**Kick-off: agricultural drone for spraying and spreading**

Farm contractors treat small, steep or wet fields that a tractor can't enter. They want one quadcopter that sprays liquid or spreads granules, and that two people can run from a pick-up.

**Work**
- Carry 25 kg of granules (0.85 kg/L) in one fill.
- Spread a swath at least 5 m wide from 3 m up, with the same dose left and right.
- Spray liquid too. The spray tank, with its pumps and flow meter, is a separate project and takes the granule container's place. One person swaps them without tools.
- Hover fully loaded for 0.11 h on one charge.

**Given**
- Our flight battery: 52.2 V, 15.5 Ah, 6.6 kg, body 204 × 88 mm, changed in the field by hand.

**Size and mass**
- At most 36 kg with battery and empty container, so that two people can lift it.
- In use, at most 3.0 m in either direction, propellers included.
- Stowed by one person without tools to 1,100 × 950 mm on the truck bed and 850 mm high.

**Conditions**
- Outdoors, 0 to 45 °C, in fertilizer dust and crop chemicals; hosed down after work.
- Must survive a 3 g landing on level ground with a full load.

**Volume and cost**
- 20,000 aircraft a year.
- Factory cost aim: 2,600 dollars without the battery.

Processes and suppliers are open. Please come back with a layout, the load cases behind it, and a plain verdict on every line above.

---

**What a full load asks**

I budget 32 kg for the aircraft. With 25 kg of granules that is 57 kg, and I size for 58 kg.
- Hover thrust: 58 × 9.81 / 4 = 142 N per rotor.
- Full thrust: 2,500 rpm against 1,700 in the hover gives (2,500/1,700)² = 2.16 times as much, 307 N.
- Landing: 58 × 9.81 × 3 / 4 = 427 N per foot.

**Decisions**

1. **Propellers of 1,270 mm.** Ideal hover power falls as diameter grows. At 1,000 mm it would be 27% higher, and the hover time would be missed. At 1,400 mm each arm grows by more than 100 mm and the stowed length passes the limit of 1,100 mm. At 1,270 mm the discs clear each other by 45 mm fore and aft.

2. **An open middle.** The payload drops in from above between two side beams, whose inner faces are 284 mm apart. Slung under a centre plate, it would have to be filled from the side and lifted out from below. A cast tub at each end holds the electronics and the arm hinges. The beams are 18 × 64 mm three-cell extrusions in 6061, and the tubs are die-cast A380.

3. **Arms that fold along the beams.** Each turns 122° about an 8 mm pin beside its tube. The front roots stand 108 mm above the rear ones and the rear hinges are canted 4°, so the arms stack. The rear pair folds first. Storage clips on the beams hold the tubes.

4. **A latch that load pulls shut.** Full thrust bends the joint with 307 N × 0.655 m = 201 N m. The joint face's edge is 34 mm from its middle, so pin and latch together hold 5.9 kN, about 3 kN each. A threaded collar has fewer pieces, but half-tightened it looks shut. I use a lever whose hardened roller passes 8° over a hardened pin. An eccentric pivot takes up play, a plunger locks the lever, and a Hall switch reports an open arm.

5. **Aluminium arm tubes.** A 44.45 × 1.2 mm tube in 7075 has a section modulus of 1,717 mm³. At the socket's mouth full thrust gives 307 × 560 / 1,717 = 100 MPa, a fraction of yield. Carbon tubes of that size would save about 0.5 kg in all. By estimate the mass limit doesn't need it, and the cost aim decides against it.

6. **Direct-drive motors.** A geared motor would be smaller, but adds gears and seals in fertilizer dust. At 80% from battery to shaft, hover torque is 1,700 W × 0.8 / 178 rad/s = 7.6 N m, against 9 N m lasting. At 2,500 rpm it is 16.4 N m, against 17 peak. The winding's 59 rpm/V × 52.2 V gives 3,080 rpm unloaded. Whether it reaches 2,500 isn't shown: the torque is within 4% of its peak on an assumed 80%, and winding and battery lose voltage under load. Both must be worked out, or the motor changed. Two 6002 bearings stand 29 mm apart. An estimated worst hub moment of 54 N m, for seconds, loads each with 1.9 kN, and bends the 15 mm shaft to 163 MPa.

7. **Moulded folding blades.** The aircraft needs eight, 160,000 a year. Laid-up carbon is stiffer, but hand work at that number defeats the cost aim. I mould them in PA6-GF30, with a deep cored root. The outer aerofoil is thickest at a seventh of its chord, which keeps weight forward against flutter.

8. **Atomizers under the rear rotors.** Discs at 12,000 rpm drop their spray into the downwash. A boom would widen the pattern, but is one more thing to fold. A valve directly above each disc stops the feed.

9. **Granules fall down the spreader's middle.** The motor therefore stands 66 mm behind and drives the 160 mm disc by a 1:1 toothed belt. Two ports half a turn apart feed both sides alike. One shutter opens both through 90°, geared 3:1 from a servo that turns 270°. At 500 rpm grains leave at up to 5.9 m/s and fall 3 m in 0.78 s: 4.6 m to each side without air drag.

10. **The hopper rests on its scale.** Four 30 kg load cells carry it on saddles. Hopper and granules, about 28 kg, have their centre some 15 mm ahead of the cells' middle. That puts about 9 kg on each front cell, and 19 kg at full thrust. There is nothing to unbolt: undo one M12 connector by hand, then lift.

11. **Skids of 22.2 × 1.6 mm tube.** The front leg's middle bend stands 102 mm from the middle of its foot in plan. The 3 g landing gives 427 × 102 / 499 mm³ = 87 MPa in 6061-T6, before the cross braces help.

**Power and hoses**

- The battery slides down behind the hopper onto floating contacts. Loaded hover draws 6,800 W / 52.2 V = 130 A, about 32 A per arm.
- Two feeders run under the beams to the nose. Arm cables lie inside the tubes with two loose turns for folding.
- Each speed controller sits under a finned case just inboard of its motor, which keeps the phase leads short.
- The 10 mm spray hoses run inside the rear arms and end in quick-connect plugs at the roots.

**Making 20,000 a year**

- Die casting: frames, hinge bases, arm roots, levers, motor and controller housings. They need draft and even walls; only seats, bores and screw holes are machined.
- Injection moulding: motor mounts, spreader, atomizers and covers, generally with 2 to 2.5 mm walls. Steel screws at the motor mounts bear on metal sleeves, because nylon creeps.
- Extrusion blow moulding: the HDPE hopper, with threaded inserts set from outside.
- Stamping: plates, hatches, blade clamps. Die cutting: flat seals.
- Bought: motor kits, bearings, servo, valves, load cells, sensors, battery and its socket.

**Assembly**

1. Join the tubs with the beams; bolt on the hinge bases.
2. Fit load cells, saddles, storage clips, battery bay and boards.
3. Build each arm aside: bond the tube, draw in cable and hose, clamp on motor and controller.
4. Pin the arms, fit and adjust the latches, plug in, close both tubs.
5. Fit the belly cover, then skids, braces and the upper covers.
6. Build the hopper with lid and spreader; drop it in.
7. Fit propellers, then the battery.

**Service**

- Under its cover, each tub has a gasketed hatch.
- A blade comes off with its clamp.
- An arm's cable unplugs at the boards inside the tub.

**Check against the brief**

- 25 kg in one fill: met; about 33 L × 0.85 = 28 kg.
- Swath of 5 m: to be tested; I expect about 6 m with drag.
- Equal dose: to be tested.
- Spraying: to be tested once the tank exists; atomizers, valves and hoses are aboard.
- Swap without tools: met for the hopper, but holding it down safely is missed. Only its weight does that, so I limit flight control to keep it from pushing over into free fall. A gust can do the same, so hand-worked catches on the beams must hold it too, with enough play to leave the scale free, and clear the rear blades stowed alongside. Their form, their place and their grip on the thin HDPE wall have to be worked out. Lifting it out takes a steady hand: the spreader disc passes the front brace by only about 3 mm, so one of them must make room.
- Hover 0.11 h: 809 Wh / 6.8 kW = 0.119 h to empty, so there is little reserve; at 59 kg, about 7.0 kW leaves 0.116 h. To be tested. If that is too little to land on, mass must come off or the buyer be asked for a bigger battery.
- Given battery: met; the bay leaves its 204 × 88 mm body 0.3 mm a side, and the pawls release by hand.
- 36 kg: not shown until the first aircraft is weighed. Parts and wire may add up to nearly 34 kg, only 6% under the limit and 2 kg over my budget; a full load then takes off at 59 kg, 1 kg more than I sized for.
- 3.0 m in use: met, 2.68 × 2.59 m.
- Stowed size: met, about 940 × 820 mm and 744 mm high. Stowed rear blades lie only about 1.5 mm from the front tubes and can rub on the road; a soft pad must part them, and isn't drawn yet. Folding needs no tools; whether one person manages it alone is to be tried.
- 3 g landing: to be tested. The legs hold by calculation, but the cast sockets are unproven. Each front load cell sees about 27 kg, 7 kg too much for a 20 kg cell, so all four are 30 kg ones, which weigh more coarsely.
- 0 to 45 °C, dust and hosing: to be tested. The hot blade root at twice its top-speed pull has almost no margin left: its creep and fatigue must be worked out, and the root strengthened if they fall short.
- Cost: not costed. Aluminium tubes, moulded blades and cast housings serve it.
- 20,000 a year: not shown. The processes suit it; cycle times and suppliers' capacity have to be worked out.

Other trade-offs:
- A hard manoeuvre at top speed would take a motor shaft of 303 stainless above its endurance stress for seconds. Repeated, that can break it and bring the aircraft down, so the shaft is age-hardened 17-4PH stainless, at a higher price; its endurance under the pressed-on bearing is still to be tested.
- After creep, a motor mount at the loose end of its tolerances grips with less than the cruise moment, and its peg must hold. If it fails, the rotor tips and the aircraft falls. A sure hold is missed: a metal peg must carry the worst hub moment alone, and its seat in the nylon has to be worked out.
- The spreader disc runs 46 mm above the ground, so stubble can reach it. That stays open: it needs a guard or longer legs.

The model that follows still lacks the hopper catches and the metal pegs. Both hold up its release, because something could fall on people.

design.py (build123d, millimetres) builds the pieces and their assembly, and ends with product, the parts list, where each made piece names the folder of its shop programs. Its other words: bodies: what moves as one, the first standing still; joins: how the copies of a body hold; joints: a tree, each at 0 in the pose drawn; stops: copies that meet at the end of a range; couples: gears, screws, belts and cables; springs: their two ends; order: each copy with the way it comes from, and how far; show: about six seconds of the product at work; limbs: a latch, tab or flap that bends as part of its piece; carries: the load of its use; yearly: how many are made in a year; spec: the ratings, loads, sizes and flows of such a product; drives: what moves each axis; tools: tool points with their payload; balances: it walks, flies, swims or balances; harnesses: wires and cables with their ends, holds and runs, cut to length. Part 1 of 4:

FILE: design.py
"""Folding four-rotor agricultural drone with two atomizers, its granule hopper and spreader fitted.

x runs to the aircraft's right, y forward, z up. The spray tank, which carries the pumps and the flow meter, takes the hopper's place and is not fitted.
"""

import functools
import math

from build123d import *


ADD, CUT, KEEP = Mode.ADD, Mode.SUBTRACT, Mode.INTERSECT
UP, DOWN = (0, 0, 1), (0, 0, -1)
CLEAR = {3: 3.4, 4: 4.5, 5: 5.5, 6: 6.6}  # ISO 273 medium
PITCH = {3: 0.5, 4: 0.7, 5: 0.8, 6: 1.0, 8: 1.25, 12: 1.0}  # ISO 261; fine for the M12 socket
WALL = 2.5  # mouldings and castings


def both(*points):
    """Each point and its mirror image across x = 0."""
    return [(s * p[0], *p[1:]) for p in points for s in (1, -1)]


def corners(x, y):
    return both((x, y), (x, -y))


def polar(radius, count, start=0):
    return [(radius * math.cos(a), radius * math.sin(a)) for a in (math.radians(start + 360 * k / count) for k in range(count))]


# Arms, right side: middle of the hinge's joint face, heading from x, rise, cant of the hinge, tilt of the motor on its tube
FRONT_ARM = dict(joint=(180, 264, 498), heading=37, rise=-4, cant=0, tilt=4)
REAR_ARM = dict(joint=(165, -309, 390), heading=-33, rise=6, cant=4, tilt=0)  # the cant lets the folded arms stack
ARM_LENGTH = 655
TUBE_D, TUBE_WALL = 44.45, 1.2
TUBE_START, TUBE_END = 25, ARM_LENGTH + 34
CROSS_BOLT_AT, CROSS_BOLT_SEAT = 72, 25
BUNG_AT, BUNG_T, BUNG_OFFSET, BUNDLE_D, HOSE_D = ARM_LENGTH - 175, 6, 10, 9.5, 10

# Arm hinge: z along the arm, x toward the latch, y along the pin
FOLD = 122
HINGE_W, HINGE_H, HINGE_DEPTH, HINGE_FLOOR = 68, 70, 28, 5
HINGE_SCREWS = corners(21, 22)
PIN_X, PIN_D, KNUCKLE_R = -44, 8, 10
FORK_INNER, FORK_OUTER, FORK_FLOOR, FORK_CUT, FORK_CORNER = 24, 30, -10.9, (-66, -24), 6.5
BUSH_D, BUSH_FLANGE, BUSH_LENGTH = 10, 1, 7.5  # ISO 3547 flanged bush
KNUCKLE_OUTER = FORK_INNER - BUSH_FLANGE - 0.1
CABLE_WAY_X, CABLE_WAY_D, SWITCH_X, SWITCH_WAY_D = -5, 32, 25.5, 9
ROOT_LENGTH, ROOT_D, ROOT_BORE, HOSE_PORT_AT, HOSE_SOCKET = 95, 55, 44.6, 15.5, 15
LATCH_PIVOT, ROLLER_AT, ROLLER_D, ROLLER_W, ROLLER_PIN, ROLLER_PIN_LENGTH = (45, -9), (44, 22), 11, 18, 6, 25
LEVER_W, LATCH_OPEN, CATCH_W, CATCH_H, CATCH_FLOOR = 26, 35, 17.4, 24, 15
CREST_D, CREST_LENGTH, CREST_LEAN = 6, 16, 8  # the hardened pin that the roller passes; at this lean the arm's load pulls the latch shut
CREST_AT = tuple(p + q for p, q in zip(ROLLER_AT, polar((ROLLER_D + CREST_D) / 2, 1, CREST_LEAN - 90)[0]))
PLUNGER_AT, PLUNGER_SEAT, PLUNGER_THREAD, PLUNGER_D, PLUNGER_STROKE = (31.5, 58), 15.5, 5.5, 4, 5  # the lever's safety catch
ECCENTRIC, LATCH_PIN_D, LATCH_PIN_Y, LATCH_NUT_SEAT = 0.4, (5, 7, 8), (-27, -14.2, 13.4, 26), -18.2  # the latch pin's throw, its three steps and their ends
SPRING_WIRE, SPRING_R, SPRING_PITCH, SPRING_TURNS, SPRING_LEGS = 1.2, 4.4, 1.7, 10.32, (8.1, 12.8)
SPRING_NOTCH = 4  # in the lever's tail, for the spring's fixed leg

# Motor base and cap: x outward, z along the rotor axis
POD = [(-122, -46, 10), (57, -58, 52), (57, 58, 52), (-122, 46, 10)]
DECK, CAP_DEPTH, POD_GAP, POD_GRIP, POD_DRAFT, TUBE_CROSSING = 30, 32, 0.6, 0.04, 3, -60
MOTOR_SCREWS, ESC_X, ESC_SCREWS = corners(22, 28), -90, [(0, 36), (0, -36)]
POD_SCREWS = MOTOR_SCREWS + [(ESC_X + x, y) for x, y in ESC_SCREWS]
PEG_X, PEG_D, CABLE_PORT, STALK_PORT, POD_DRAINS = -45, 20, 30, 26, [(-60, 30), (-60, -30), (42, 0)]
LIMITER_D, LIMITER_LENGTH, LIMITER_HEAD = 8, 38, (10, 1)
POD_DRAW = 0.3  # with base and cap closed on the tube, the screws squeeze them this much further and then seat on the limiters

# Motor, 100 x 28 stator: z from the deck, inside
FOOT_D, FOOT_T, FOOT_BOSS, FOOT_TOP, STATOR_BORE, STATOR_Z = 96, 4, 7, 41, 40, 11
STATOR_D, STATOR_H, RING_D, RING_Z, AIR_GAP = 100, 28, 111, (10, 43), 0.5
SHAFT_D, BEARING_D, BEARING_W, BEARING_Z, LIP_D = 15, 32, 9, (0.3, 29.3), 28  # bearing 6002
BEARING_TOP = BEARING_Z[1] + BEARING_W
BELL_D, BELL_SKIRT, BELL_WEB, BELL_TOP, HUB_D, HUB_TOP = 117, 37, 44, 47, 44, 52
PILOT_D, PILOT_H, SHAFT_END = 18, 25, 0.8
PHASE_PITCH, PHASE_Z, FOOT_WINDOWS, FOOT_WINDOW_D = 14, 4.6, polar(35, 4, -90)[:3], 16

# Propeller
PROPELLER_D, BLADE_PIVOT, PIVOT_D, EYE_BUSH_D, EYE_D, EYE_T, GATE_FLAT = 1270, 41, 10, 13, 38, 16, -18.5
CLAMP_T, BLADE_WASHER_T, CLAMP_SCREWS = 4.76, 0.5, polar(16, 4, 45)
PIVOT_SHOULDER, PIVOT_LENGTH = 25, 37
CLAMP_GAP = EYE_T + 2 * BLADE_WASHER_T
BLADE_Z = HUB_TOP + CLAMP_T + CLAMP_GAP / 2
EYE_FACE_R, STRAP_T, STRAP_END, AEROFOIL_START, ROOT_END = 30, EYE_T + 1, 15, 85, 170  # the eye's flat faces run out in the strap
INNER_END, OUTER_START = 110, 240  # the inner aerofoil blends into the outer one between them
# from the pivot, leading edge, trailing edge, thickness, pitch angle, rise
BLADE = [(0, 18.5, -17, STRAP_T, 0, 0), (STRAP_END, 18.8, -17.2, STRAP_T, 0, 0), (30, 19.5, -18, 16, 0, 0), (45, 20, -20, 14.5, 4, 1), (65, 20.5, -27, 12, 11, 2.5),
         (INNER_END, 27, -52, 6.5, 18, 6), (ROOT_END, 30, -62, 6, 17, 8.5), (OUTER_START, 28, -59, 6.2, 15, 11),
         (320, 25, -53, 6.2, 13, 15.5), (400, 22, -45, 6.2, 12, 20.5), (480, 18, -37, 5.6, 10, 25.5), (545, 13, -30, 4.5, 9, 29.5), (578, 7, -26, 3.4, 8, 31.5),
         (PROPELLER_D / 2 - BLADE_PIVOT, -2, -22, 2.2, 8, 32.5)]
INNER_CAMBER, OUTER_CAMBER, OUTER_CREST = 0.03, 0.02, 1 / 7  # shares of the chord: the cambers, and where the outer aerofoil is thickest
ROOT_GROOVES = [(x, side * y) for x, y in ((9, 3.7), (4.5, 11.3)) for side in (1, -1)]  # where each starts
GROOVE_W, GROOVE_R, GROOVE_DRAFT, GROOVE_SKIN, GROOVE_FAN = 3.8, 1.6, 0.6, 2.5, 450  # they fan out from a point so far behind the pivot
EYE_POCKETS, EYE_POCKET_D, EYE_WEB = polar(13.2, 12, 90)[:7], 3.8, 2

# Speed controller: z from the rim of its case
ESC_L, ESC_W, ESC_H, ESC_CEILING, ESC_STEP_X, ESC_Z, ESC_GASKET_T = 60, 88, 29, 13.3, 4.3, DECK + 2.4, 3
LEAD_WAY, LEAD_WAY_Z, LEAD_D = (41, 7.6), 3.8, 5.3
ESC_BOARD, ESC_BOARD_Z, ESC_BOARD_SCREWS, ESC_NOTCH, ESC_SEAT = (52, 80), 10, corners(21, 35), 13, 3.5
BOARD_T, SUPPLY_PLUG, SIGNAL_PLUG_X, TERMINAL, TERMINAL_H = 1.6, (10, 21), -9, 9, 4.5  # XT90
PHASE_PADS = [(14.5, k * PHASE_PITCH) for k in (-1, 0, 1)]
POD_SEATS = [(MOTOR_SCREWS, DECK - LIMITER_LENGTH - POD_DRAW), (POD_SCREWS[4:], ESC_Z - LIMITER_LENGTH - POD_DRAW)]  # screws, and the height of their heads

# Stalk and atomizer: z from the stalk's lower end
STALK_X, STALK_LENGTH, STALK_D, STALK_DRAFT, STALK_FLANGE, STALK_SCREWS = 4, 138, 36, 0.6, 4, [(0, 36), (0, -36)]
SHELL_D, SHELL_DEPTH, SHELL_SCREWS, ATOMIZER_DISC_D, ATOMIZER_DISC_Z = 54, 52, both((29.5, 0)), 62, -68
FEED_X, ATOMIZER_MOTOR_SCREWS, ATOMIZER_SHAFT, VALVE_SOCKET = 18.5, [(0, 8), (0, -8)], 5, 42

# Frames: closed face, open rim, wall toward the hopper; the corner walls lean with the arms
FRONT_FLOOR, FRONT_RIM, FRONT_WALL_Y, NOSE_END = 462, 540, 172, (78, 418)
REAR_DECK, REAR_RIM, REAR_WALL_Y = 428, 348, -224
CORNER_WALL = 5
BELLY_SCREWS, FEEDER_SLOT, FEEDER_WAY = both((55, -232), (55, -361)), (92, 118, -262), (106, -247)
HATCH, HATCH_LAP, HATCH_T, HATCH_GASKET_T, HATCH_GAP, HATCH_PORT, HATCH_Y = (140, 110, 16), 11, 1.21, 1.5, 1.2, 8, (282, -296.5)
HATCH_SCREWS = corners(64.5, 33) + corners(26, 49.5)
FRONT_LEG, REAR_LEG, LEG_SOCKET = (100, 282), (138, -247), 40
BOARD_LIFT, DAMPER_H = 9, 8  # from a frame's closed face to its boards; the avionics board stands higher, on dampers
POWER_BOARD, POWER_SCREWS = (96, 60), corners(12, 25)
SIGNAL_BOARD, SIGNAL_SCREWS = (128, 46), corners(59, 18)
DISTRIBUTION_Y, AVIONICS_Y, POWER_Y, PAYLOAD_Y = 212, 274, -273, -329
FRONT_CLIP, REAR_CLIP, CLIP_REACH = (120, 226, 486), (104, -287, 404), 12
FEEDER_PORT, LINK_ANTENNA = (120, 192), (100, 250)

# Side beams
BEAM_X, BEAM_W, BEAM_H, BEAM_Z, BEAM_SLOPE, BEAM_ENDS = 142, 18, 64, 440, 13, (-206, 153)
BEAM_WEB, BEAM_SKIN = 3, 1.8
FRONT_BEAM_SCREWS = [(s, h) for s in (112, 138) for h in (15, -15)]
REAR_BEAM_SCREWS = [(s, h) for s in (-191, -165) for h in (15, -15)]
BEAM_PINS, BEAM_PIN_D = [(s, 0) for s in (106, 144, -197, -159)], 6
FRONT_HORN, REAR_HORN = dict(tip=95, edge=438, run_out=167, depth=72, thick=9.2), dict(tip=-147, edge=REAR_DECK, run_out=-218, depth=72, thick=8.5)
HORN_TOP, HORN_CUTTER_R = [(FRONT_HORN["tip"] - 5, 486), (FRONT_WALL_Y - 28, 498), (FRONT_WALL_Y - 6, FRONT_RIM)], 8
BEAM_CLIP_AT, BEAM_CLIP_DROP, FEEDER_D = (-116, -8, 98), 8, 11.3
LOAD_CELL_Y, LOAD_CELL_H, LOAD_CELL_BOLTS = (60, -60), 58, (11, -11)
RECESS_W, RECESS_X, SADDLE_PLAY, SADDLE_DEPTH, SADDLE_BOSS, SADDLE_WELL = 50, BEAM_X - 6, 0.6, 12, 5, 2.6  # the hopper's seats

# Storage clips of the folded arms: place of the peg on the beam's middle line, turn about it, and middle of the jaws from the bolt
FRONT_STORAGE = dict(y=90, turn=0, jaws=(102.2, 21))
REAR_STORAGE = dict(y=-126, turn=173.5, jaws=(77.1, 19.4))
STORAGE_RISE, STORAGE_W, STORAGE_FOOT, STORAGE_PEG, STORAGE_NUT = 19, 18, 3.5, 5, (10, 8.6)
JAW_BORE, JAW_WALL, JAW_WRAP, JAW_AIM = 46, 4, 244, -3.5  # the mouth looks along the tube's path

# Covers: height, half width, end at the hopper, far end, half width there; the skin lies one blend radius outside
COVER_BLEND, COVER_WALL, WELL_D = 12, 2, 9.6
NOSE = dict(rows=[(505, 172, 176, 448, 58), (562, 152, 178, 436, 60), (598, 95, 182, 345, 54)], sweep=1.8, parting=505)  # its flanks lie outside the rotors' discs
TAIL = dict(rows=[(312, 92, -234, -330, 66), (322, 122, -230, -358, 88), (390, 162, -226, -388, 116), (450, 142, -230, -352, 100), (472, 108, -233, -304, 76)], sweep=-1.55, parting=390,
            channel=[(-200, 477, 50), (-306, 477, 44), (-380, 445, 40)])  # the sunk panel down its middle: place, floor, half width
NOSE_SCREWS, TAIL_SCREWS = both((122, 196), (62, 396)), both((122, -272), (80, -336))
PLATE_T, PLATE_HOLE = 1.9, 4.3  # ISO 273 fine
RTK_AT, RTK_D, FRONT_RADAR_Y, FRONT_RADAR_D, MAST_TOP = (124, 243), 36, 378, 76, 610
RTK_SCREWS, FRONT_RADAR_SCREWS, MAST_SEAL_IN, MAST_SEAL_CORD, LEG_SCREW_WAY = [(0, 11), (0, -11)], both((26, 0)), 4, 1.5, 14
FORWARD_VISION_Y, GIMBAL_Y, DOWN_VISION_Y, VISION_SCREWS, VISION_PORT, GIMBAL_SCREWS = 398, 364, 326, both((56, 0)), 40, both((14, 0))
RADIO_AT, RADIO_SCREWS = (-8, 330), both((33, 0))
REAR_RADAR_AT, REAR_RADAR_SCREWS = (0, -316, 300), both((25, 0))

# Battery
BATTERY, BATTERY_Y, BATTERY_Z = (204, 88), -166, (245, 478)
BAY_FLANGE, BAY_DEPTH, BAY_PLAY, BAY_DRAFT, PAWL = 3, 90, 0.3, 0.6, 4
BAY_SCREWS, SOCKET_SCREWS, SOCKET_POSTS = both((100, -238)), both((24, -238)), both((9.5, -262))
POST_D, CONTACT_BLADE, CONTACT_X, TERMINAL_BUSH = 12, (3, 16), 16, (10, 14, 1.5, 3.6)  # the bush: barrel, flange, flange's thickness, length

# Landing gear, right side: corners of the tube's centre line
SKID_D, SKID_WALL, SKID_BEND, FOOT_RUBBER = 22.225, 1.6, 50, 3
SKID_LOW = SKID_D / 2 + FOOT_RUBBER
SKID = [(*FRONT_LEG, FRONT_FLOOR + LEG_SOCKET), (*FRONT_LEG, 440), (146, 388, 300), (195, 378, SKID_LOW), (195, 240, SKID_LOW), (183, 152, 116), (183, -143, 98),
        (195, -222, SKID_LOW), (195, -370, SKID_LOW), (*REAR_LEG, 325), (*REAR_LEG, REAR_RIM + LEG_SOCKET)]
FOOT_Y, FOOT_LENGTH = (296, -270), 44
BRACE_D, BRACE_WALL, BRACE_AT, BRACE_FLAT, BRACE_OVER = 19.05, 1.2, (40, 260), 32, 13

# Hopper, about 33 L: height, half width, rear, front, corner chamfer, slope; the skin lies one blend radius outside
HOPPER_BLEND, NECK_BLEND, SHOULDER_SLOPE = 28, 3, 0.23
HOPPER_BELT = [(672, 116, -65, 103, 0, 0), (632, 154, -84, 124, 14, 0), (524, 154, -84, 124, 14, SHOULDER_SLOPE), (486, 100, -76, 102, 0, SHOULDER_SLOPE)]
HOPPER_FUNNEL = [(560, 102, -80, 106, 0, 0), (335, 102, -80, 106, 0, 0), (168, 38, -18, 58, 0, 0)]
MOUTH, MOUTH_AT, MOUTH_H = (190, 128, 24), (0, 19, 700), 10
OUTLET_D, OUTLET_AT, OUTLET_H = 64, (0, 20, 140), 8
INSERT_D, INSERT_HEAD = 7, (10, 0.5)
COLLAR, COLLAR_H, COLLAR_SCREWS = (258, 198, 40), 26, corners(106, 48)
LID, LID_Z, LID_H, LID_RIM, LID_GASKET_T = (266, 206, 44), 28, 16, 3, 3
LID_AXIS, LID_LUG_X, LID_LUG_W, LID_OPEN, LID_LATCHES = (110, 21), 58, 4.5, 208.7, both((70, -111))

# Spreader: from the middle of the hopper's outlet
SPREADER_R, SPREADER_REAR, SPREADER_H, PARTITION_Y = 62, -108, 66, -40
SPREADER_SCREWS, SPREADER_EARS = corners(31, 31), polar(SPREADER_R + 3.5, 4, 45)[:2] + both((SPREADER_R + 3.5, -90))
SPINNER_D, SPINNER_Z, SPINNER_SHAFT, SPINNER_HUB, SPINNER_MOTOR_SCREWS = 160, -94, 8, 13, polar(15, 4, 45)
PULLEY_TEETH, PULLEY_D, PULLEY_W, BELT_PITCH, BELT_LENGTH, BELT_W = 20, 18.3, 11, 3, 192, 9  # HTD 3M
DRIVE_AT = (0, (PULLEY_TEETH * BELT_PITCH - BELT_LENGTH) / 2)
TUNNEL_R, TUNNEL_H, TUNNEL_EARS, TOWER_H = (15, 22), 16, [(0, 21), (27, -78), (-14, -91)], 24  # the belt case
TUNNEL_Z = TUNNEL_H - SPREADER_H
PULLEY_Z = TUNNEL_Z - 0.3 - PULLEY_W
SPINDLE_BEARING, SPINDLE_D, SPINDLE_TOP, STIRRER_Z, STIRRER = (16, 5), 9.525, 17, 11, (4, 50)  # bearing 688
PORT_R, PORT_ANGLE, GATE_BOSS, GATE_T, GATE_RIM, GATE_OPEN = (20, 52), 80, 20, 3, 5, 90
GEAR_MODULE, GATE_TEETH, PINION_TEETH, PINION_T, SERVO_HEADING = 1.5, 78, 26, 5, -123
SERVO_AT, SERVO_DISC, GATE_SCREWS, SERVO_SCREWS = polar(GEAR_MODULE * (GATE_TEETH + PINION_TEETH) / 2, 1, SERVO_HEADING)[0], 20, polar(7, 4, 45), both((7, -27))
GATE_Z = -SPREADER_H - WALL - 0.25  # its upper face


# ---------------------------------------------------------------- places

def arm_places(arm, side):
    """Frames of one arm: its hinge, its tube and its motor."""
    x, y, z = arm["joint"]
    along = Pos(side * x, y, z) * Rot(0, 0, 90 - side * (90 - arm["heading"])) * Rot(0, -arm["rise"], 0)
    tube = along * Plane.YZ.location
    hinge = tube * Rot(0, 0, hinge_roll(arm, side))
    motor = along * Pos(ARM_LENGTH + TUBE_CROSSING, 0, 0) * Rot(0, -arm["tilt"], 0) * Pos(-TUBE_CROSSING, 0, 0)
    return hinge, tube, motor


def hinge_roll(arm, side):
    """The pin lies on the side toward which the arm folds."""
    return arm["cant"] if side * arm["heading"] > 0 else 180 - arm["cant"]


def point(place, x=0, y=0, z=0):
    return tuple((place * Pos(x, y, z)).position)


def way(place, x=0, y=0, z=0):
    return tuple((place * Pos(x, y, z)).position - place.position)


BEAM = Pos(0, 0, BEAM_Z) * Rot(BEAM_SLOPE, 0, 0)


def beam_height(y):
    return BEAM_Z + y * math.tan(math.radians(BEAM_SLOPE))


def storage_place(spec, side):
    """At a storage clip's bolt: x out from the beam's face, y away from the peg."""
    peg = Pos(side * (BEAM_X + BEAM_W), spec["y"], beam_height(spec["y"])) * Rot(spec["turn"], 0, 0)
    return peg * Plane((0, 0, STORAGE_RISE), x_dir=(side, 0, 0), z_dir=(0, -side, 0)).location


# ---------------------------------------------------------------- sketches and features

def outline(points, radius=0):
    """A polygon; a third number in a point is that corner's own radius."""
    face = Face(Wire.make_polygon([p[:2] for p in points]))
    for p in points:
        if r := p[2] if len(p) > 2 else radius:
            face = face.fillet_2d(r, [face.vertices().sort_by_distance((*p[:2], 0))[0]])
    return face


def span(x0, x1, y0, y1, radius=0):
    return outline([(x0, y0), (x1, y0), (x1, y1), (x0, y1)], radius)


def oblong(length, width, radius=0, at=(0, 0)):
    return span(at[0] - length / 2, at[0] + length / 2, at[1] - width / 2, at[1] + width / 2, radius)


def circle(d, at=(0, 0)):
    return Face(Wire.make_circle(d / 2, Plane((*at, 0))))


def d_shape(d, at=(0, 0)):
    """A round with one flat, for a shaft that drives."""
    x, y, r = *at, d / 2
    a, b = (x + 0.8 * r, y + 0.6 * r), (x + 0.8 * r, y - 0.6 * r)
    return Face(Wire([Edge.make_three_point_arc(a, (x - r, y), b), Edge.make_line(b, a)]))


def sector(radii, angle, corner):
    (a, b, c), (d, e, f) = ([polar(r, 1, k * angle / 2)[0] for k in (-1, 0, 1)] for r in radii)
    face = Face(Wire([Edge.make_three_point_arc(d, e, f), Edge.make_line(f, c), Edge.make_three_point_arc(c, b, a), Edge.make_line(a, d)]))
    return face.fillet_2d(corner, face.vertices())


def gear(teeth, heading, backlash=0.2):
    """An involute spur gear of 20 degrees, with a tooth on that heading."""
    pitch, pressure = GEAR_MODULE * teeth / 2, math.radians(20)
    base, root, tip = pitch * math.cos(pressure), pitch - 1.25 * GEAR_MODULE, pitch + GEAR_MODULE

    def flank(k, side):
        leans = [(r, math.acos(min(base / r, 1))) for r in (root, pitch, tip)]
        half = (math.pi * GEAR_MODULE / 2 - backlash) / 2 / pitch + math.tan(pressure) - pressure
        return [polar(r, 1, heading + 360 * k / teeth + side * math.degrees(half - math.tan(a) + a))[0] for r, a in leans]
    edges = []
    for k in range(teeth):
        rising, falling = flank(k, -1), flank(k, 1)[::-1]
        edges += [Edge.make_three_point_arc(*rising), Edge.make_line(rising[2], falling[0]), Edge.make_three_point_arc(*falling), Edge.make_line(falling[2], flank(k + 1, -1)[0])]
    return Face(Wire(edges))


def eye(centre, radius, feet):
    """A round end with tangents down to the first and last of its feet, which run anticlockwise."""
    def touch(foot, turn):
        reach = Vector(foot) - Vector(centre)
        return math.atan2(reach.Y, reach.X) + turn * math.acos(radius / reach.length)
    start, end = touch(feet[-1], 1), touch(feet[0], -1)
    arc = [Vector(centre) + Vector(math.cos(a), math.sin(a)) * radius for a in (start, start + (end - start) % math.tau / 2, end)]
    return Face(Wire([Edge.make_three_point_arc(*arc), *Wire.make_polygon([arc[2], *feet, arc[0]], close=False).edges()]))


def pad(sketch, z0, z1, draft=0, mode=ADD, on=Location()):
    """Extrudes a sketch from z0 to z1; it narrows by the draft on the way."""
    facing = sketch.normal_at().Z
    turn = Rot(0 if facing > 0 else 180, 0, 0)
    body = turn * extrude(turn * sketch, abs(z1 - z0), taper=draft, mode=Mode.PRIVATE).solid()
    add(on * Pos(0, 0, z0) * (body if facing * (z1 - z0) > 0 else body.mirror(Plane.XY)), mode=mode)


def across(sketch, y0, y1, mode=ADD):
    """Extrudes a side view (x, z) from y0 to y1."""
    pad(sketch, -y0, -y1, mode=mode, on=Plane.XZ.location)


def lengthwise(sketch, x0, x1, mode=ADD):
    """Extrudes an end view (y, z) from x0 to x1."""
    pad(sketch, x0, x1, mode=mode, on=Plane.YZ.location)


def posts(spots, d, z0, z1, draft=0, mode=ADD, on=Location()):
    """A pattern of round bosses or cored holes, d across at z0."""
    h, planes = abs(z1 - z0), [Plane((*p[:2], z0), x_dir=(1, 0, 0), z_dir=(0, 0, z1 - z0)) for p in spots]
    tip = d / 2 - h * math.tan(math.radians(draft))
    add([on * (Solid.make_cone(d / 2, tip, h, p) if draft else Solid.make_cylinder(tip, h, p)) for p in planes], mode=mode)


def post(d, z0, z1, draft=0, mode=ADD, on=Location()):
    posts([(0, 0)], d, z0, z1, draft, mode, on)


def spun(profile, mode=ADD):
    """Revolves a half section (r, z) about z."""
    revolve(Plane.XZ * outline(profile), Axis.Z, mode=mode)


def rim_of(piece, end):
    """The outer edges of the lowest (0) or highest (-1) face."""
    return piece.faces().sort_by(Axis.Z)[end].outer_wire().edges()


def hole(at, along, d, depth, **more):
    return dict(at=tuple(at), along=tuple(along), d=d, depth=depth, **more)


def flat_hole(at, along, d, depth):
    return hole(at, along, d, depth, angle=180)


def tapped(at, along, size, depth):
    return hole(at, along, round(size - PITCH[size], 1), depth + 3 * PITCH[size], tap=size, tap_depth=depth)


def reamed(at, along, d, depth):
    return hole(at, along, round(d - 0.2, 1), depth, ream=d)


def drill(holes):
    """Cuts a table of holes; threads stand at their major diameter."""
    for h in holes:
        r, depth = h.get("ream", h["d"]) / 2, h["depth"]
        mouth = [(h["tap"] / 2, 0), (h["tap"] / 2, h["tap_depth"]), (r, h["tap_depth"])] if "tap" in h else [(r, 0)]
        section = outline([(0, 0), *mouth, (r, depth), (0, depth + (0 if "angle" in h else 0.6 * r))])
        add(Plane(h["at"], z_dir=h["along"]).location * Solid.revolve(Plane.XZ * section, 360, Axis.Z), mode=CUT)


def faceted(points, blend):
    """A convex body, the same left and right, whose flat facets meet in blends of one radius."""
    return ConvexPolyhedron(both(*points), mode=Mode.PRIVATE).clean().solid().offset_3d([], blend, kind=Kind.ARC)


# ---------------------------------------------------------------- airframe

def wall_point(arm, beside, out=0):
    """Plan position beside the middle of a corner wall (toward the latch), and out from it."""
    heading, hand = math.radians(arm["heading"]), math.copysign(1, arm["heading"])
    x, y, _ = point(arm_places(arm, 1)[0], z=-HINGE_DEPTH)
    return x - hand * beside * math.sin(heading) + out * math.cos(heading), y + hand * beside * math.cos(heading) + out * math.sin(heading)


def tub_plan(arm, half, rim, wall, corner_wall, radius):
    """A frame's outline at its rim, from the right half at the height of the arm; its third side is the corner wall."""
    grow = abs((rim - point(arm_places(arm, 1)[0], z=-HINGE_DEPTH)[2]) * math.tan(math.radians(arm["rise"])))
    line = [Vector(p) for p in [(0, half[0][1]), *half, (0, half[-1][1])]]
    normals = [(b - a).normalized().cross(Vector(0, 0, math.copysign(1, arm["heading"]))) for a, b in zip(line, line[1:])]
    sides = [(n, n.dot(a) + grow - (corner_wall if k == 2 else wall)) for k, (n, a) in enumerate(zip(normals, line))]
    right = [((c * m.Y - d * n.Y) / n.cross(m).Z, (d * n.X - c * m.X) / n.cross(m).Z) for (n, c), (m, d) in zip(sides, sides[1:])]
    return outline(right + [(-x, y) for x, y in reversed(right)], radius)


def front_plan(wall=0, corner_wall=0, radius=10):
    return tub_plan(FRONT_ARM, [(178, FRONT_WALL_Y), wall_point(FRONT_ARM, -64), wall_point(FRONT_ARM, 100), NOSE_END], FRONT_RIM, wall, corner_wall, radius)


def rear_plan(wall=0, corner_wall=0, radius=12):
    return tub_plan(REAR_ARM, [(168, REAR_WALL_Y), wall_point(REAR_ARM, -63), wall_point(REAR_ARM, 85)], REAR_RIM, wall, corner_wall, radius)


def mirrored(*columns):
    return [column for x, y, heading in columns for column in ((x, y, heading), (-x, y, 180 - heading))]


# Screw columns for the plates that close the frames into boxes: x, y, heading of the wall that each runs into
FRONT_COLUMNS = mirrored(*((x, 175, -90) for x in (80, BEAM_X - 3)), *((*wall_point(FRONT_ARM, b, -4), FRONT_ARM["heading"]) for b in (-35, 37, 52)), (92, 334, 20), (60, 414, 90))
REAR_COLUMNS = mirrored(*((x, -226, 90) for x in (82, 126, 156)), *((*wall_point(REAR_ARM, b, -3), REAR_ARM["heading"]) for b in (-37, 39, 54)), (80, -363, -90))


def thread_ribs(arm, closed, rim):
    """Ribs behind the corner walls that lengthen the hinge screws' threads."""
    for side in (1, -1):
        tube = arm_places(arm, side)[1]
        level = point(tube, z=-HINGE_DEPTH - CORNER_WALL)[2]
        root, tip = closed - level + math.copysign(1.2, rim - closed), math.copysign(31, rim - closed)
        for x, _ in HINGE_SCREWS[:2]:
            pad(outline([(x - 8, root), (x + 8, root), (x + 6.5, tip), (x - 6.5, tip)]), -HINGE_DEPTH - CORNER_WALL + 1, -HINGE_DEPTH - CORNER_WALL - 5, on=tube)


def columns(spots, closed, rim, width=8, draft=0.6, reach=18):
    """Leaves screw columns or webs standing in a frame's room, each run into the wall that it heads for."""
    half = width / 2 + abs(rim - closed) * math.tan(math.radians(draft))
    for x, y, heading in spots:
        pad(span(-half, reach, -half, half, half - 0.1), closed, rim, draft, CUT, Pos(x, y) * Rot(0, 0, heading))


def horn(spec, wall_y, rim, side):
    """The cast tongue that a side beam is screwed to."""
    pad(oblong(spec["thick"], abs(wall_y - spec["tip"]), 3, (side * (BEAM_X - 3.2), (wall_y + spec["tip"]) / 2)), rim, spec["edge"], 0.6)


def horn_faces(spec, rim):
    """Mills the seats of both beams."""
    down = math.copysign(1, rim - spec["edge"])
    start = spec["tip"] - math.copysign(2 * HORN_CUTTER_R, spec["tip"])
    for side in (1, -1):
        pad(span(side * BEAM_X, side * (BEAM_X + 2.1 * HORN_CUTTER_R), start, spec["run_out"], HORN_CUTTER_R), spec["edge"] - down, spec["edge"] + down * spec["depth"], mode=CUT)


def shifted(spots, x=0, y=0):
    return [(x + u, y + v) for u, v in spots]


FRONT_BOARD_SCREWS = shifted(POWER_SCREWS, y=DISTRIBUTION_Y) + shifted(SIGNAL_SCREWS, y=AVIONICS_Y)
REAR_BOARD_SCREWS = shifted(POWER_SCREWS, y=POWER_Y) + shifted(SIGNAL_SCREWS, y=PAYLOAD_Y)
FRONT_CLIP_SCREWS = both((FRONT_CLIP[0], FRONT_CLIP[1] + CLIP_REACH, FRONT_CLIP[2] - 6))
REAR_CLIP_SCREWS = both((REAR_CLIP[0], REAR_CLIP[1] - CLIP_REACH, REAR_CLIP[2] + 6))
SENSOR_SCREWS = shifted(VISION_SCREWS, y=FORWARD_VISION_Y) + shifted(VISION_SCREWS, y=DOWN_VISION_Y) + shifted(GIMBAL_SCREWS, y=GIMBAL_Y)
SENSOR_PORTS = [(VISION_PORT, FORWARD_VISION_Y), (VISION_PORT, DOWN_VISION_Y), (0, GIMBAL_Y)]


def frame_holes(arm, beam_screws, beam_pins):
    holes = []
    for side in (1, -1):
        hinge = arm_places(arm, side)[0]
        inward = way(hinge, z=-1)
        holes += [flat_hole(point(hinge, CABLE_WAY_X, 0, 1 - HINGE_DEPTH), inward, CABLE_WAY_D, 12), hole(point(hinge, SWITCH_X, 0, 1 - HINGE_DEPTH), inward, SWITCH_WAY_D, 12)]
        holes += [tapped(point(hinge, x, y, 0.1 - HINGE_DEPTH), inward, 6, 12.5) for x, y in HINGE_SCREWS]
        holes += [tapped(point(BEAM, side * BEAM_X, s, h), (-side, 0, 0), 6, 11.5) for s, h in beam_screws]
        holes += [hole(point(BEAM, side * BEAM_X, s, h), (-side, 0, 0), BEAM_PIN_D, 9) for s, h in beam_pins]
    return holes


def front_frame_holes():
    return (frame_holes(FRONT_ARM, FRONT_BEAM_SCREWS, BEAM_PINS[:2]) + [flat_hole((*p, FRONT_FLOOR), UP, 22.5, LEG_SOCKET) for p in both(FRONT_LEG)]
            + [tapped((*p[:2], FRONT_RIM), DOWN, 4, 9.5) for p in FRONT_COLUMNS] + [tapped(p, DOWN, 4, 9.5) for p in FRONT_CLIP_SCREWS]
            + [tapped((*p, FRONT_FLOOR + BOARD_LIFT), DOWN, 3, 5) for p in FRONT_BOARD_SCREWS + shifted(RADIO_SCREWS, *RADIO_AT)])


def rear_frame_holes():
    return (frame_holes(REAR_ARM, REAR_BEAM_SCREWS, BEAM_PINS[2:]) + [flat_hole((*p, REAR_RIM), UP, 22.5, LEG_SOCKET) for p in both(REAR_LEG)]
            + [tapped((*p[:2], REAR_RIM), UP, 4, 9.5) for p in REAR_COLUMNS + BELLY_SCREWS] + [tapped(p, UP, 4, 9.5) for p in REAR_CLIP_SCREWS]
            + [tapped((*p, REAR_DECK - BOARD_LIFT), UP, 3, 5) for p in REAR_BOARD_SCREWS]
            + [tapped((*p, REAR_DECK), DOWN, 4, 9) for p in TAIL_SCREWS + BAY_SCREWS + SOCKET_SCREWS])


def make_front_frame(cast=False):
    """An open tub for the avionics."""
    inside = FRONT_FLOOR + WALL
    with BuildPart() as frame:
        for side in (1, -1):
            horn(FRONT_HORN, FRONT_WALL_Y + 14, FRONT_RIM, side)
        lengthwise(outline([*HORN_TOP, (HORN_TOP[0][0], FRONT_RIM)]), -200, 200, CUT)
        pad(front_plan(), FRONT_RIM, FRONT_FLOOR, -FRONT_ARM["rise"])
        with BuildPart(mode=CUT):
            pad(front_plan(WALL, CORNER_WALL, 7.5), FRONT_RIM, inside, -FRONT_ARM["rise"])
            columns(FRONT_COLUMNS, inside, FRONT_RIM)
            columns(mirrored((BEAM_X - 3, FRONT_WALL_Y + 3, 52)), inside, FRONT_RIM, WALL, reach=66)  # from each horn to its hinge
            columns(mirrored((*FRONT_LEG, FRONT_ARM["heading"] + 5)), inside, FRONT_FLOOR + LEG_SOCKET + 4, 6, reach=30)  # from each leg's socket to the corner wall
        thread_ribs(FRONT_ARM, FRONT_FLOOR, FRONT_RIM)
        posts(both(FRONT_LEG), 29, FRONT_FLOOR + LEG_SOCKET + 4, inside - 1, -1.5)
        posts(both(FRONT_LEG), 21.8, FRONT_FLOOR, FRONT_FLOOR + LEG_SOCKET - 0.5, 1.5, CUT)
        posts(both(FRONT_LEG), 7, FRONT_FLOOR + LEG_SOCKET + 4, FRONT_FLOOR + LEG_SOCKET - 1, 3, CUT)
        posts(FRONT_BOARD_SCREWS + shifted(RADIO_SCREWS, *RADIO_AT), 6.5, FRONT_FLOOR + BOARD_LIFT, inside - 1, -3)
        posts(FRONT_CLIP_SCREWS, 8, FRONT_CLIP_SCREWS[0][2], inside - 1, -2)
        posts(SENSOR_SCREWS, CLEAR[3], FRONT_FLOOR, inside, -5, CUT)
        posts(SENSOR_PORTS, 14, FRONT_FLOOR, inside, -5, CUT)
        posts(both(FEEDER_PORT), 22, FRONT_FLOOR, inside, -5, CUT)
        posts(both(LINK_ANTENNA), 6.6, FRONT_FLOOR, inside, -5, CUT)
        if not cast:
            horn_faces(FRONT_HORN, FRONT_RIM)
            drill(front_frame_holes())
    return frame.part


def make_rear_frame(cast=False):
    """An upturned tub over the power and payload boards."""
    inside = REAR_DECK - WALL
    with BuildPart() as frame:
        for side in (1, -1):
            horn(REAR_HORN, REAR_WALL_Y - 14, REAR_RIM, side)
        pad(rear_plan(), REAR_RIM, REAR_DECK, REAR_ARM["rise"])
        with BuildPart(mode=CUT):
            pad(rear_plan(WALL, CORNER_WALL, 10), REAR_RIM, inside, REAR_ARM["rise"])
            columns(REAR_COLUMNS + [(x, y, 90 if y > POWER_Y else -90) for x, y in BELLY_SCREWS], inside, REAR_RIM)
            columns(mirrored((*REAR_LEG, 90), (*REAR_LEG, REAR_ARM["heading"])), inside, REAR_RIM, 3, reach=40)  # from each horn to its hinge
        thread_ribs(REAR_ARM, REAR_DECK, REAR_RIM)
        posts(both(REAR_LEG), 29, REAR_RIM, inside + 1, -1)
        posts(both(REAR_LEG), 21.8, REAR_RIM, REAR_RIM + LEG_SOCKET - 0.5, 1.5, CUT)
        posts(both(REAR_LEG), 25, REAR_DECK, REAR_RIM + LEG_SOCKET + 4, 1.6, CUT)
        posts(both(REAR_LEG), 7, REAR_RIM + LEG_SOCKET + 4, REAR_RIM + LEG_SOCKET - 1, 3, CUT)
        posts(REAR_BOARD_SCREWS, 6.5, REAR_DECK - BOARD_LIFT, inside + 1, -3)
        posts(REAR_CLIP_SCREWS, 8, REAR_CLIP_SCREWS[0][2], inside + 1, -2)
        posts(TAIL_SCREWS + BAY_SCREWS + SOCKET_SCREWS, 8, REAR_DECK - 7, inside + 1, -3)
        pad(oblong(38, 19, 8, (0, SOCKET_POSTS[0][1])), REAR_DECK, inside, 5, CUT)
        if not cast:
            horn_faces(REAR_HORN, REAR_RIM)
            drill(rear_frame_holes())
    return frame.part


def beam_section():
    """Outline and cells (x, z) of the right beam's extrusion."""
    x0, x1, top = BEAM_X + BEAM_WEB, BEAM_X + BEAM_W - BEAM_SKIN, BEAM_H / 2
    cells = [span(x0, x1, z0, z1, 1) for z0, z1 in ((8.5, top - WALL), (-6.7, 6.7), (WALL - top, -8.5))]
    return span(BEAM_X, BEAM_X + BEAM_W, -top, top, 2.5), cells


def beam_holes(side):
    inward, face = (-side, 0, 0), side * (BEAM_X + BEAM_W)
    screws = FRONT_BEAM_SCREWS + REAR_BEAM_SCREWS
    bolts = [point(BEAM.inverse(), face, y + step, beam_height(y)) for y in LOAD_CELL_Y for step in LOAD_CELL_BOLTS]
    clip_bolts, clip_pegs = ([point(BEAM.inverse() * storage_place(spec, side), y=y) for spec in (FRONT_STORAGE, REAR_STORAGE)] for y in (0, -STORAGE_RISE))
    return ([hole((face, *p), inward, 11, 3) for p in screws] + [hole((side * (BEAM_X + BEAM_WEB), *p), inward, CLEAR[6], BEAM_WEB + 1) for p in screws]
            + [hole((face, *p), inward, BEAM_PIN_D, BEAM_W + 1) for p in BEAM_PINS] + [hole(p, inward, CLEAR[5], BEAM_W + 1) for p in bolts + clip_bolts]
            + [hole((side * (BEAM_X + BEAM_W / 2), y, -BEAM_H / 2), UP, 5, WALL + 1) for y in BEAM_CLIP_AT] + [hole(p, inward, STORAGE_PEG, BEAM_SKIN + 1) for p in clip_pegs])


def make_side_beam(side):
    skin, cells = beam_section()
    with BuildPart() as beam:
        across(skin, *BEAM_ENDS)
        for cell in cells:
            across(cell, *BEAM_ENDS, CUT)
        if side < 0:
            mirror(about=Plane.YZ, mode=Mode.REPLACE)
        drill(beam_holes(side))
    return beam.part


STORAGE_HOLE = hole((0, 0, 0), (1, 0, 0), CLEAR[5], STORAGE_FOOT + 1)


def make_storage_clip(spec, moulded=False):
    """Its jaws snap round a folded arm. A bolt and a trapped nut hold it to the beam, and a peg keeps it from turning."""
    (x, y), (length, width), r, half = spec["jaws"], STORAGE_NUT, (JAW_BORE + JAW_WALL) / 2, STORAGE_W / 2
    toe, knee, back, edge = -STORAGE_RISE - 6, STORAGE_FOOT + length + WALL, x - r + 1, width / 2 + WALL
    pocket_end = back - 3, y * (1 - 3 / (back - knee))
    with BuildPart() as clip:
        with BuildSketch() as side:
            SlotArc(Edge.make_three_point_arc(*shifted([polar(r, 1, 180 + JAW_AIM + k * JAW_WRAP / 2)[0] for k in (-1, 0, 1)], x, y)), JAW_WALL)
            add(outline([(0, toe), (STORAGE_FOOT, toe, 1), (STORAGE_FOOT, -edge, 1.5), (knee, -edge, 20), (back, y - edge), (back, y + edge), (knee, edge, 20), (0, edge)]))
            fillet([side.vertices().sort_by_distance((back, y + s * edge, 0))[0] for s in (1, -1)], 1.5)
        extrude(amount=half, taper=1)
        with BuildPart(mode=CUT) as pocket:
            pad(outline([(knee, -width / 2), *shifted([(0, -width / 2), (0, width / 2)], *pocket_end), (knee, width / 2)], 1.5), half, WALL / 2, 1)
            fillet(rim_of(pocket, 0), 1)
        pad(span(STORAGE_FOOT - half * math.tan(math.radians(1)), knee - WALL, -width / 2, width / 2, 0.3), half, 0, 1, CUT)  # the nut's trap
        mirror(about=Plane.XY)
        posts([(-STORAGE_RISE, 0)], STORAGE_PEG - 0.1, 0.5, -3, 3, on=Plane.YZ.location)
        if not moulded:
            drill([STORAGE_HOLE])
    return clip.part


MAST_SCREWS = [p for x, y in both(RTK_AT) for p in shifted(RTK_SCREWS, x, y)] + shifted(FRONT_RADAR_SCREWS, y=FRONT_RADAR_Y)


def hatchway(y):
    pad(Pos(0, y) * inset(HATCH, HATCH_LAP), 0, PLATE_T, mode=CUT)
    posts(shifted(HATCH_SCREWS, y=y), 4.2, 0, PLATE_T, mode=CUT)  # M3 clinch nuts


def make_nose_plate():
    """Bedded on sealant, it closes the front frame and carries the radar and the RTK antennas."""
    with BuildPart() as plate:
        pad(front_plan(0.5, 0.5), 0, PLATE_T)
        hatchway(HATCH_Y[0])
        posts(FRONT_COLUMNS, PLATE_HOLE, 0, PLATE_T, mode=CUT)
        posts(MAST_SCREWS, CLEAR[3], 0, PLATE_T, mode=CUT)
        posts(NOSE_SCREWS, 5.4, 0, PLATE_T, mode=CUT)  # M4 clinch nuts
        posts([*both(RTK_AT), (0, FRONT_RADAR_Y - 20)], 11, 0, PLATE_T, mode=CUT)
        posts(both(FRONT_LEG), LEG_SCREW_WAY, 0, PLATE_T, mode=CUT)
    return plate.part


def make_tail_plate():
    """Bedded on sealant, it closes the rear frame; the feeders leave through its slots."""
    x0, x1, y = FEEDER_SLOT
    with BuildPart() as plate:
        pad(rear_plan(0.5, 0.5), 0, PLATE_T)
        for side in (1, -1):
            pad(span(side * x0, side * x1, y, 0, 10), 0, PLATE_T, mode=CUT)
        fillet(plate.edges().filter_by(Axis.Z).filter_by(lambda e: abs(round(e.center().X, 3)) in (x0, x1)).group_by(Axis.Y)[-1], 3)
        hatchway(HATCH_Y[1])
        posts(REAR_COLUMNS + BELLY_SCREWS, PLATE_HOLE, 0, PLATE_T, mode=CUT)
        posts(both(REAR_LEG), SKID_D + 2, 0, PLATE_T, mode=CUT)
    return plate.part


def make_hatch():
    """Its port takes the vent in the nose, and the radar's lead in the tail."""
    with BuildPart() as hatch:
        pad(inset(HATCH, 0), 0, HATCH_T)
        posts(HATCH_SCREWS, CLEAR[3], 0, HATCH_T, mode=CUT)
        post(HATCH_PORT, 0, HATCH_T, mode=CUT)
    return hatch.part


def make_hatch_gasket():
    with BuildPart() as gasket:
        pad(inset(HATCH, 0), 0, HATCH_GASKET_T)
        pad(inset(HATCH, HATCH_LAP), 0, HATCH_GASKET_T, mode=CUT)
        posts(HATCH_SCREWS, CLEAR[3], 0, HATCH_GASKET_T, mode=CUT)
    return gasket.part


def make_feeder_seal():
    """Stuck over a slot of the tail plate; its slit passes over the feeder."""
    (x0, x1, y), (x, way_y) = FEEDER_SLOT, FEEDER_WAY
    with BuildPart() as seal:
        pad(span(x0 - 4, x1 + 4, y - 6, REAR_WALL_Y + 3, 3), 0, HATCH_GASKET_T)
        posts([FEEDER_WAY], FEEDER_D + 1, 0, HATCH_GASKET_T, mode=CUT)
        pad(span(x - 0.5, x + 0.5, way_y, 0), 0, HATCH_GASKET_T, mode=CUT)
    return seal.part


def make_socket_gasket():
    """Between the battery's socket and the deck, round both posts and the data lead."""
    y = SOCKET_POSTS[0][1]
    with BuildPart() as gasket:
        pad(oblong(52, 29, 5, (0, y)), 0, BAY_FLANGE + 0.5)
        posts(SOCKET_POSTS, POST_D, 0, BAY_FLANGE + 0.5, mode=CUT)
        posts([(0, y + 6)], 3, 0, BAY_FLANGE + 0.5, mode=CUT)
    return gasket.part


BAY_MOUTH = BAY_PLAY + (BAY_DEPTH + BAY_FLANGE) * math.tan(math.radians(BAY_DRAFT))

def make_battery_bay():
    """The sleeve that leads the battery onto its contacts and takes its side loads, z from the rear frame's deck."""
    width, depth = (size + 2 * BAY_MOUTH for size in BATTERY)
    with BuildPart() as bay:
        pad(span(1 - BEAM_X, BEAM_X - 1, REAR_WALL_Y - 6, BATTERY_Y + depth / 2 + 4.5, 10), 0, BAY_FLANGE, 2)
        pad(span(-112, 112, BAY_SCREWS[0][1] - 8, REAR_WALL_Y + 4, 6), 0, BAY_FLANGE, 2)
        pad(oblong(width + 2 * BAY_FLANGE, depth + 2 * BAY_FLANGE, 10 + BAY_FLANGE, (0, BATTERY_Y)), 0, -BAY_DEPTH, BAY_DRAFT)
        pad(oblong(width, depth, 10, (0, BATTERY_Y)), BAY_FLANGE, -BAY_DEPTH, BAY_DRAFT, CUT)
        posts(BAY_SCREWS + SOCKET_SCREWS, CLEAR[4], 0, BAY_FLANGE, -1, CUT)
    return bay.part


# ---------------------------------------------------------------- covers

def cover_body(cover, blend):
    points = [p for z, w, near, far, tip in cover["rows"] for p in ((w, near, z), (w, far - cover["sweep"] * (w - tip), z), (tip, far, z))]
    wall = COVER_BLEND - blend
    with BuildPart() as body:
        add(faceted(points, blend))
        if "channel" in cover:
            floors = [(y, z - wall, w + 0.4 * wall) for y, z, w in cover["channel"]]
            loft([Plane.XZ.offset(-y) * outline([(-w, z, 5 + wall), (w, z, 5 + wall), (w + 20, z + 20), (-w - 20, z + 20)]) for y, z, w in floors], ruled=True, mode=CUT)
    return body.part


def cover_skin(cover, up, screws, seat):
    """The outside of a half shell, with the wells that its screws sit in."""
    with BuildPart() as skin:
        add(cover_body(cover, COVER_BLEND))
        split(bisect_by=Plane.XY.offset(cover["parting"] + up * 0.3), keep=Keep.TOP if up > 0 else Keep.BOTTOM)
        posts(screws, WELL_D, seat + up * COVER_WALL, seat + up * 80, -1.5, CUT)
    return skin.part


def cover_room(cover, up, screws, seat, arm, latch_room):
    """The inside of a half shell, and the opening that the frame and both hinges stand in."""
    edge = [wall_point(arm, latch_room, -8), wall_point(arm, latch_room, 110), (280, 0)]
    with BuildPart() as room:
        add(cover_body(cover, COVER_BLEND - COVER_WALL))
        pad(outline(edge + [(-x, y) for x, y in reversed(edge)], 6), cover["parting"] - up, seat + up * 5, 4)
        posts(screws, WELL_D + 2 * COVER_WALL, seat, seat + up * 80, -1.5, CUT)
        posts(screws, CLEAR[4] + 0.2, seat - up, seat + up * 4, 1)
    return room.part


NOSE_SHELL = (NOSE, 1, NOSE_SCREWS, FRONT_RIM + PLATE_T)
TAIL_SHELL = (TAIL, 1, TAIL_SCREWS, REAR_DECK)
BELLY_SHELL = (TAIL, -1, BELLY_SCREWS, REAR_RIM - PLATE_T)


def nose_room():
    with BuildPart() as room:
        add(cover_room(*NOSE_SHELL, FRONT_ARM, 86))
        posts(both(RTK_AT), RTK_D + 3.5, 560, 630, 1)
        posts([(0, FRONT_RADAR_Y)], FRONT_RADAR_D + 3.5, 560, 630, 1)
    return room.part


def tail_room():
    with BuildPart() as room:
        add(cover_room(*TAIL_SHELL, REAR_ARM, 79))
        pad(oblong(68, 40, 4, (0, REAR_WALL_Y + 10)), REAR_DECK, REAR_DECK + 18, 4)
    return room.part


def belly_room():
    x, y, z = REAR_RADAR_AT
    with BuildPart() as room:
        add(cover_room(*BELLY_SHELL, REAR_ARM, 79))
        for leg in both((REAR_LEG[0] + 16, REAR_LEG[1] + 22)):
            pad(oblong(100, 100, 18, leg), REAR_RIM, z - 5, 3)
        posts(shifted(REAR_RADAR_SCREWS, x, y), CLEAR[3] + 0.2, z + 4, z - 1, 1)
        posts([(x, y)], 12, z + 4, z - 1, 1)
    return room.part


def make_nose_cover():
    with BuildPart() as cover:
        add(cover_skin(*NOSE_SHELL))
        add(nose_room(), mode=CUT)
    return cover.part


def make_tail_cover():
    with BuildPart() as cover:
        add(cover_skin(*TAIL_SHELL))
        add(tail_room(), mode=CUT)
    return cover.part


def make_belly_cover():
    with BuildPart() as cover:
        add(cover_skin(*BELLY_SHELL))
        add(belly_room(), mode=CUT)
    return cover.part


# ---------------------------------------------------------------- landing gear

def brace_place(k):
    """On the line between the skids' raised middles: x across, y along them."""
    front, rear = Vector(0, *SKID[5][1:]), Vector(0, *SKID[6][1:])
    ahead = (front - rear).normalized()
    return Plane(front - ahead * BRACE_AT[k], x_dir=(1, 0, 0), z_dir=Vector(1, 0, 0).cross(ahead)).location


def skid_holes(side):
    """A sleeve drops through the upper wall, so that each brace's bolt doesn't crush the tube."""
    return [hole(point(brace_place(k), side * SKID[5][0], 0, SKID_D / 2 + 1), way(brace_place(k), z=-1), d, depth) for k in range(2) for d, depth in ((8.2, 6), (CLEAR[5], SKID_D + 2))]


def make_skid(side):
    with BuildPart() as skid:
        with BuildLine() as centre:
            FilletPolyline(*[(side * x, y, z) for x, y, z in SKID], radius=SKID_BEND)
        with BuildSketch(Plane((side * SKID[0][0], *SKID[0][1:]))):
            Circle(SKID_D / 2)
            Circle(SKID_D / 2 - SKID_WALL, mode=CUT)
        sweep(path=centre.wire())
        drill(skid_holes(side))
    return skid.part


def cross_brace_holes():
    """For the bolts, and two that drain it."""
    return [hole(p, DOWN, CLEAR[5], 2 * BRACE_WALL + 1) for p in both((SKID[5][0], 0, BRACE_WALL))] + [hole(p, UP, 4, 4) for p in both((130, 0, -BRACE_D / 2))]


def make_cross_brace():
    """A tube with both ends pressed flat."""
    end = SKID[5][0] + BRACE_OVER
    flat, full, width = end - BRACE_FLAT, end - BRACE_FLAT - 1.2 * BRACE_D, math.pi * (BRACE_D - BRACE_WALL) / 2 + BRACE_WALL
    with BuildPart() as brace:
        for less, mode in ((0, ADD), (2 * BRACE_WALL - 0.02, CUT)):
            with BuildSketch(Plane.YZ.offset(full)) as tube:
                SlotOverall(BRACE_D - less + 0.02, BRACE_D - less)
            with BuildSketch(Plane.YZ.offset(flat)) as pressed:
                SlotOverall(width - less, 2 * BRACE_WALL - less)
            loft(ruled=True, mode=mode)
            extrude(tube.sketch, -full, mode=mode)
            if mode == ADD:
                extrude(pressed.sketch, BRACE_FLAT)
        mirror(about=Plane.YZ)
        drill(cross_brace_holes())
    return brace.part


def make_skid_foot():
    """A slit rubber sleeve."""
    with BuildPart() as foot:
        with BuildSketch():
            Circle(SKID_LOW)
            Circle(SKID_D / 2, mode=CUT)
            Rectangle(8, SKID_D, align=(Align.CENTER, Align.MIN), mode=CUT)
        extrude(amount=FOOT_LENGTH)
    return foot.part


# ---------------------------------------------------------------- hopper and spreader

def hopper_body(wall):
    """The hopper's outside (wall 0) or the room in it."""
    with BuildPart() as body:
        for rows in (HOPPER_BELT, HOPPER_FUNNEL):
            points = [(x, y, z + slope * y) for z, w, rear, front, c, slope in rows for x, y in ((w - c, rear), (w, rear + c), (w, front - c), (w - c, front))]
            add(faceted(points, HOPPER_BLEND - wall))
        flank = HOPPER_BELT[1][1] + HOPPER_BLEND
        for side in (1, -1):
            for y in LOAD_CELL_Y:  # seats for the load cells
                top = beam_height(y) + LOAD_CELL_H
                with BuildPart(mode=CUT) as recess:
                    lengthwise(span(y - RECESS_W / 2 - wall, y + RECESS_W / 2 + wall, top - 70, top + wall, 6 + wall), side * (BEAM_X + 49), side * (RECESS_X - wall))
                    fillet(recess.edges().group_by(Axis.X)[-(side < 0)], 3 + wall)
                fillet(body.edges(Select.NEW), 5 - wall)
            grip = oblong(130 + 1.15 * wall, 56 + 1.15 * wall, 20 + 0.6 * wall, (MOUTH_AT[1], 592))  # hand hold
            pad(grip, side * (flank + 1 - wall), side * (flank - 9 - wall), 30, CUT, Plane.YZ.location)
        length, width, radius = MOUTH
        pad(oblong(length - 2 * wall, width - 2 * wall, radius - wall, MOUTH_AT), MOUTH_AT[2] - 5, MOUTH_AT[2] + MOUTH_H)
        fillet(body.edges(Select.NEW), NECK_BLEND + wall)
        posts([OUTLET_AT], OUTLET_D - 2 * wall, OUTLET_AT[2] + 5, OUTLET_AT[2] - OUTLET_H)
        fillet(body.edges(Select.NEW), NECK_BLEND + wall)
    return body.part


def hopper_holes():
    spots = [(point(Pos(MOUTH_AT), *p), DOWN) for p in COLLAR_SCREWS] + [(point(Pos(OUTLET_AT), *p), UP) for p in SPREADER_SCREWS]
    return [hole(*spot, INSERT_D, 4) for spot in spots]


def make_hopper():
    with BuildPart() as hopper:
        add(hopper_body(0))
        add(hopper_body(WALL), mode=CUT)
        drill(hopper_holes())
    return hopper.part


def make_hopper_saddle():
    """On a load cell's button: it spreads the load and fills the hopper's recess, so that the hopper is located by the cells' live ends alone."""
    half, back = RECESS_W / 2 - SADDLE_PLAY, RECESS_X + SADDLE_PLAY - BEAM_X - BEAM_W / 2
    with BuildPart() as saddle:
        for wall, top, mode in ((0, 0, ADD), (2.2, -SADDLE_WELL, CUT)):
            with BuildPart(mode=mode) as shell:
                pad(span(back + wall, 19.5 - wall, wall - half, half - wall, 7 - wall), -SADDLE_DEPTH, top, 1)
                fillet(rim_of(shell, -1), 6 - wall)
        post(15, -SADDLE_BOSS, -1, -2)
        post(8.6, -SADDLE_WELL, 0, -3, CUT)
        post(CLEAR[4], -SADDLE_WELL, -SADDLE_BOSS, -1, CUT)
    return saddle.part


def inset(size, by):
    length, width, radius = size
    return oblong(length - 2 * by, width - 2 * by, radius - by)


def lid_hinge_holes(x):
    return [hole((side * (x + LID_LUG_W / 2), *LID_AXIS), (-side, 0, 0), 4.2, LID_LUG_W + 1) for side in (1, -1)]


def make_lid_collar(moulded=False):
    with BuildPart() as collar:
        pad(inset(COLLAR, 0), COLLAR_H, COLLAR_H - WALL, 2)
        pad(inset(COLLAR, 6), COLLAR_H, 0, 8)
        for x, y in both((LID_LUG_X, LID_AXIS[0])):
            pad(span(x - LID_LUG_W / 2, x + LID_LUG_W / 2, y - 21, y + 6, 1), COLLAR_H, COLLAR_H - 11, 1)
        for x, y in LID_LATCHES:
            pad(span(x - 7, x + 7, y - 7, y + 20, 6), COLLAR_H, COLLAR_H - 3.5, 2)
        posts(LID_LATCHES, 10, COLLAR_H, LID_Z + LID_RIM, 1)
        pad(inset(COLLAR, 6 + WALL), COLLAR_H, WALL, 8, CUT)
        pad(inset(MOUTH, -NECK_BLEND - 0.5), WALL, 0, 3, CUT)
        posts(COLLAR_SCREWS, CLEAR[4], 0, WALL, -1, CUT)
        posts(COLLAR_SCREWS, INSERT_HEAD[0] + 0.6, INSERT_HEAD[1], 0, -10, CUT)
        posts(LID_LATCHES, 4.2, COLLAR_H - 3.5, LID_Z + LID_RIM, -0.6, CUT)
        if not moulded:
            drill(lid_hinge_holes(LID_LUG_X))
    return collar.part


def make_lid_gasket():
    with BuildPart() as gasket:
        pad(inset(COLLAR, 0.5), 0, LID_GASKET_T)
        pad(inset(COLLAR, 8), 0, LID_GASKET_T, mode=CUT)
    return gasket.part


LID_KNUCKLE_X = LID_LUG_X - LID_LUG_W - 0.3


def make_lid(moulded=False):
    with BuildPart() as lid:
        pad(inset(LID, 8), LID_Z + LID_RIM, LID_Z + LID_H, 50)
        fillet(rim_of(lid, -1), 14)
        pad(inset(LID, 0), LID_Z, LID_Z + LID_RIM, 2)
        with BuildPart(mode=CUT) as hollow:
            pad(inset(LID, 8.4), LID_Z, LID_Z + LID_H - WALL, 50)
            fillet(rim_of(hollow, -1), 14 - WALL)
        pad(oblong(2 * LID_KNUCKLE_X + LID_LUG_W, 20, 1, (0, LID_AXIS[0] - 4.5)), LID_Z, LID_Z + LID_RIM + 1, 1)
        for x, y in both((LID_KNUCKLE_X, LID_AXIS[0])):
            pad(oblong(LID_LUG_W, 11, 1, (x, y)), LID_Z, LID_AXIS[1] - 5.5, 1)
        if not moulded:
            drill(lid_hinge_holes(LID_KNUCKLE_X))
    return lid.part
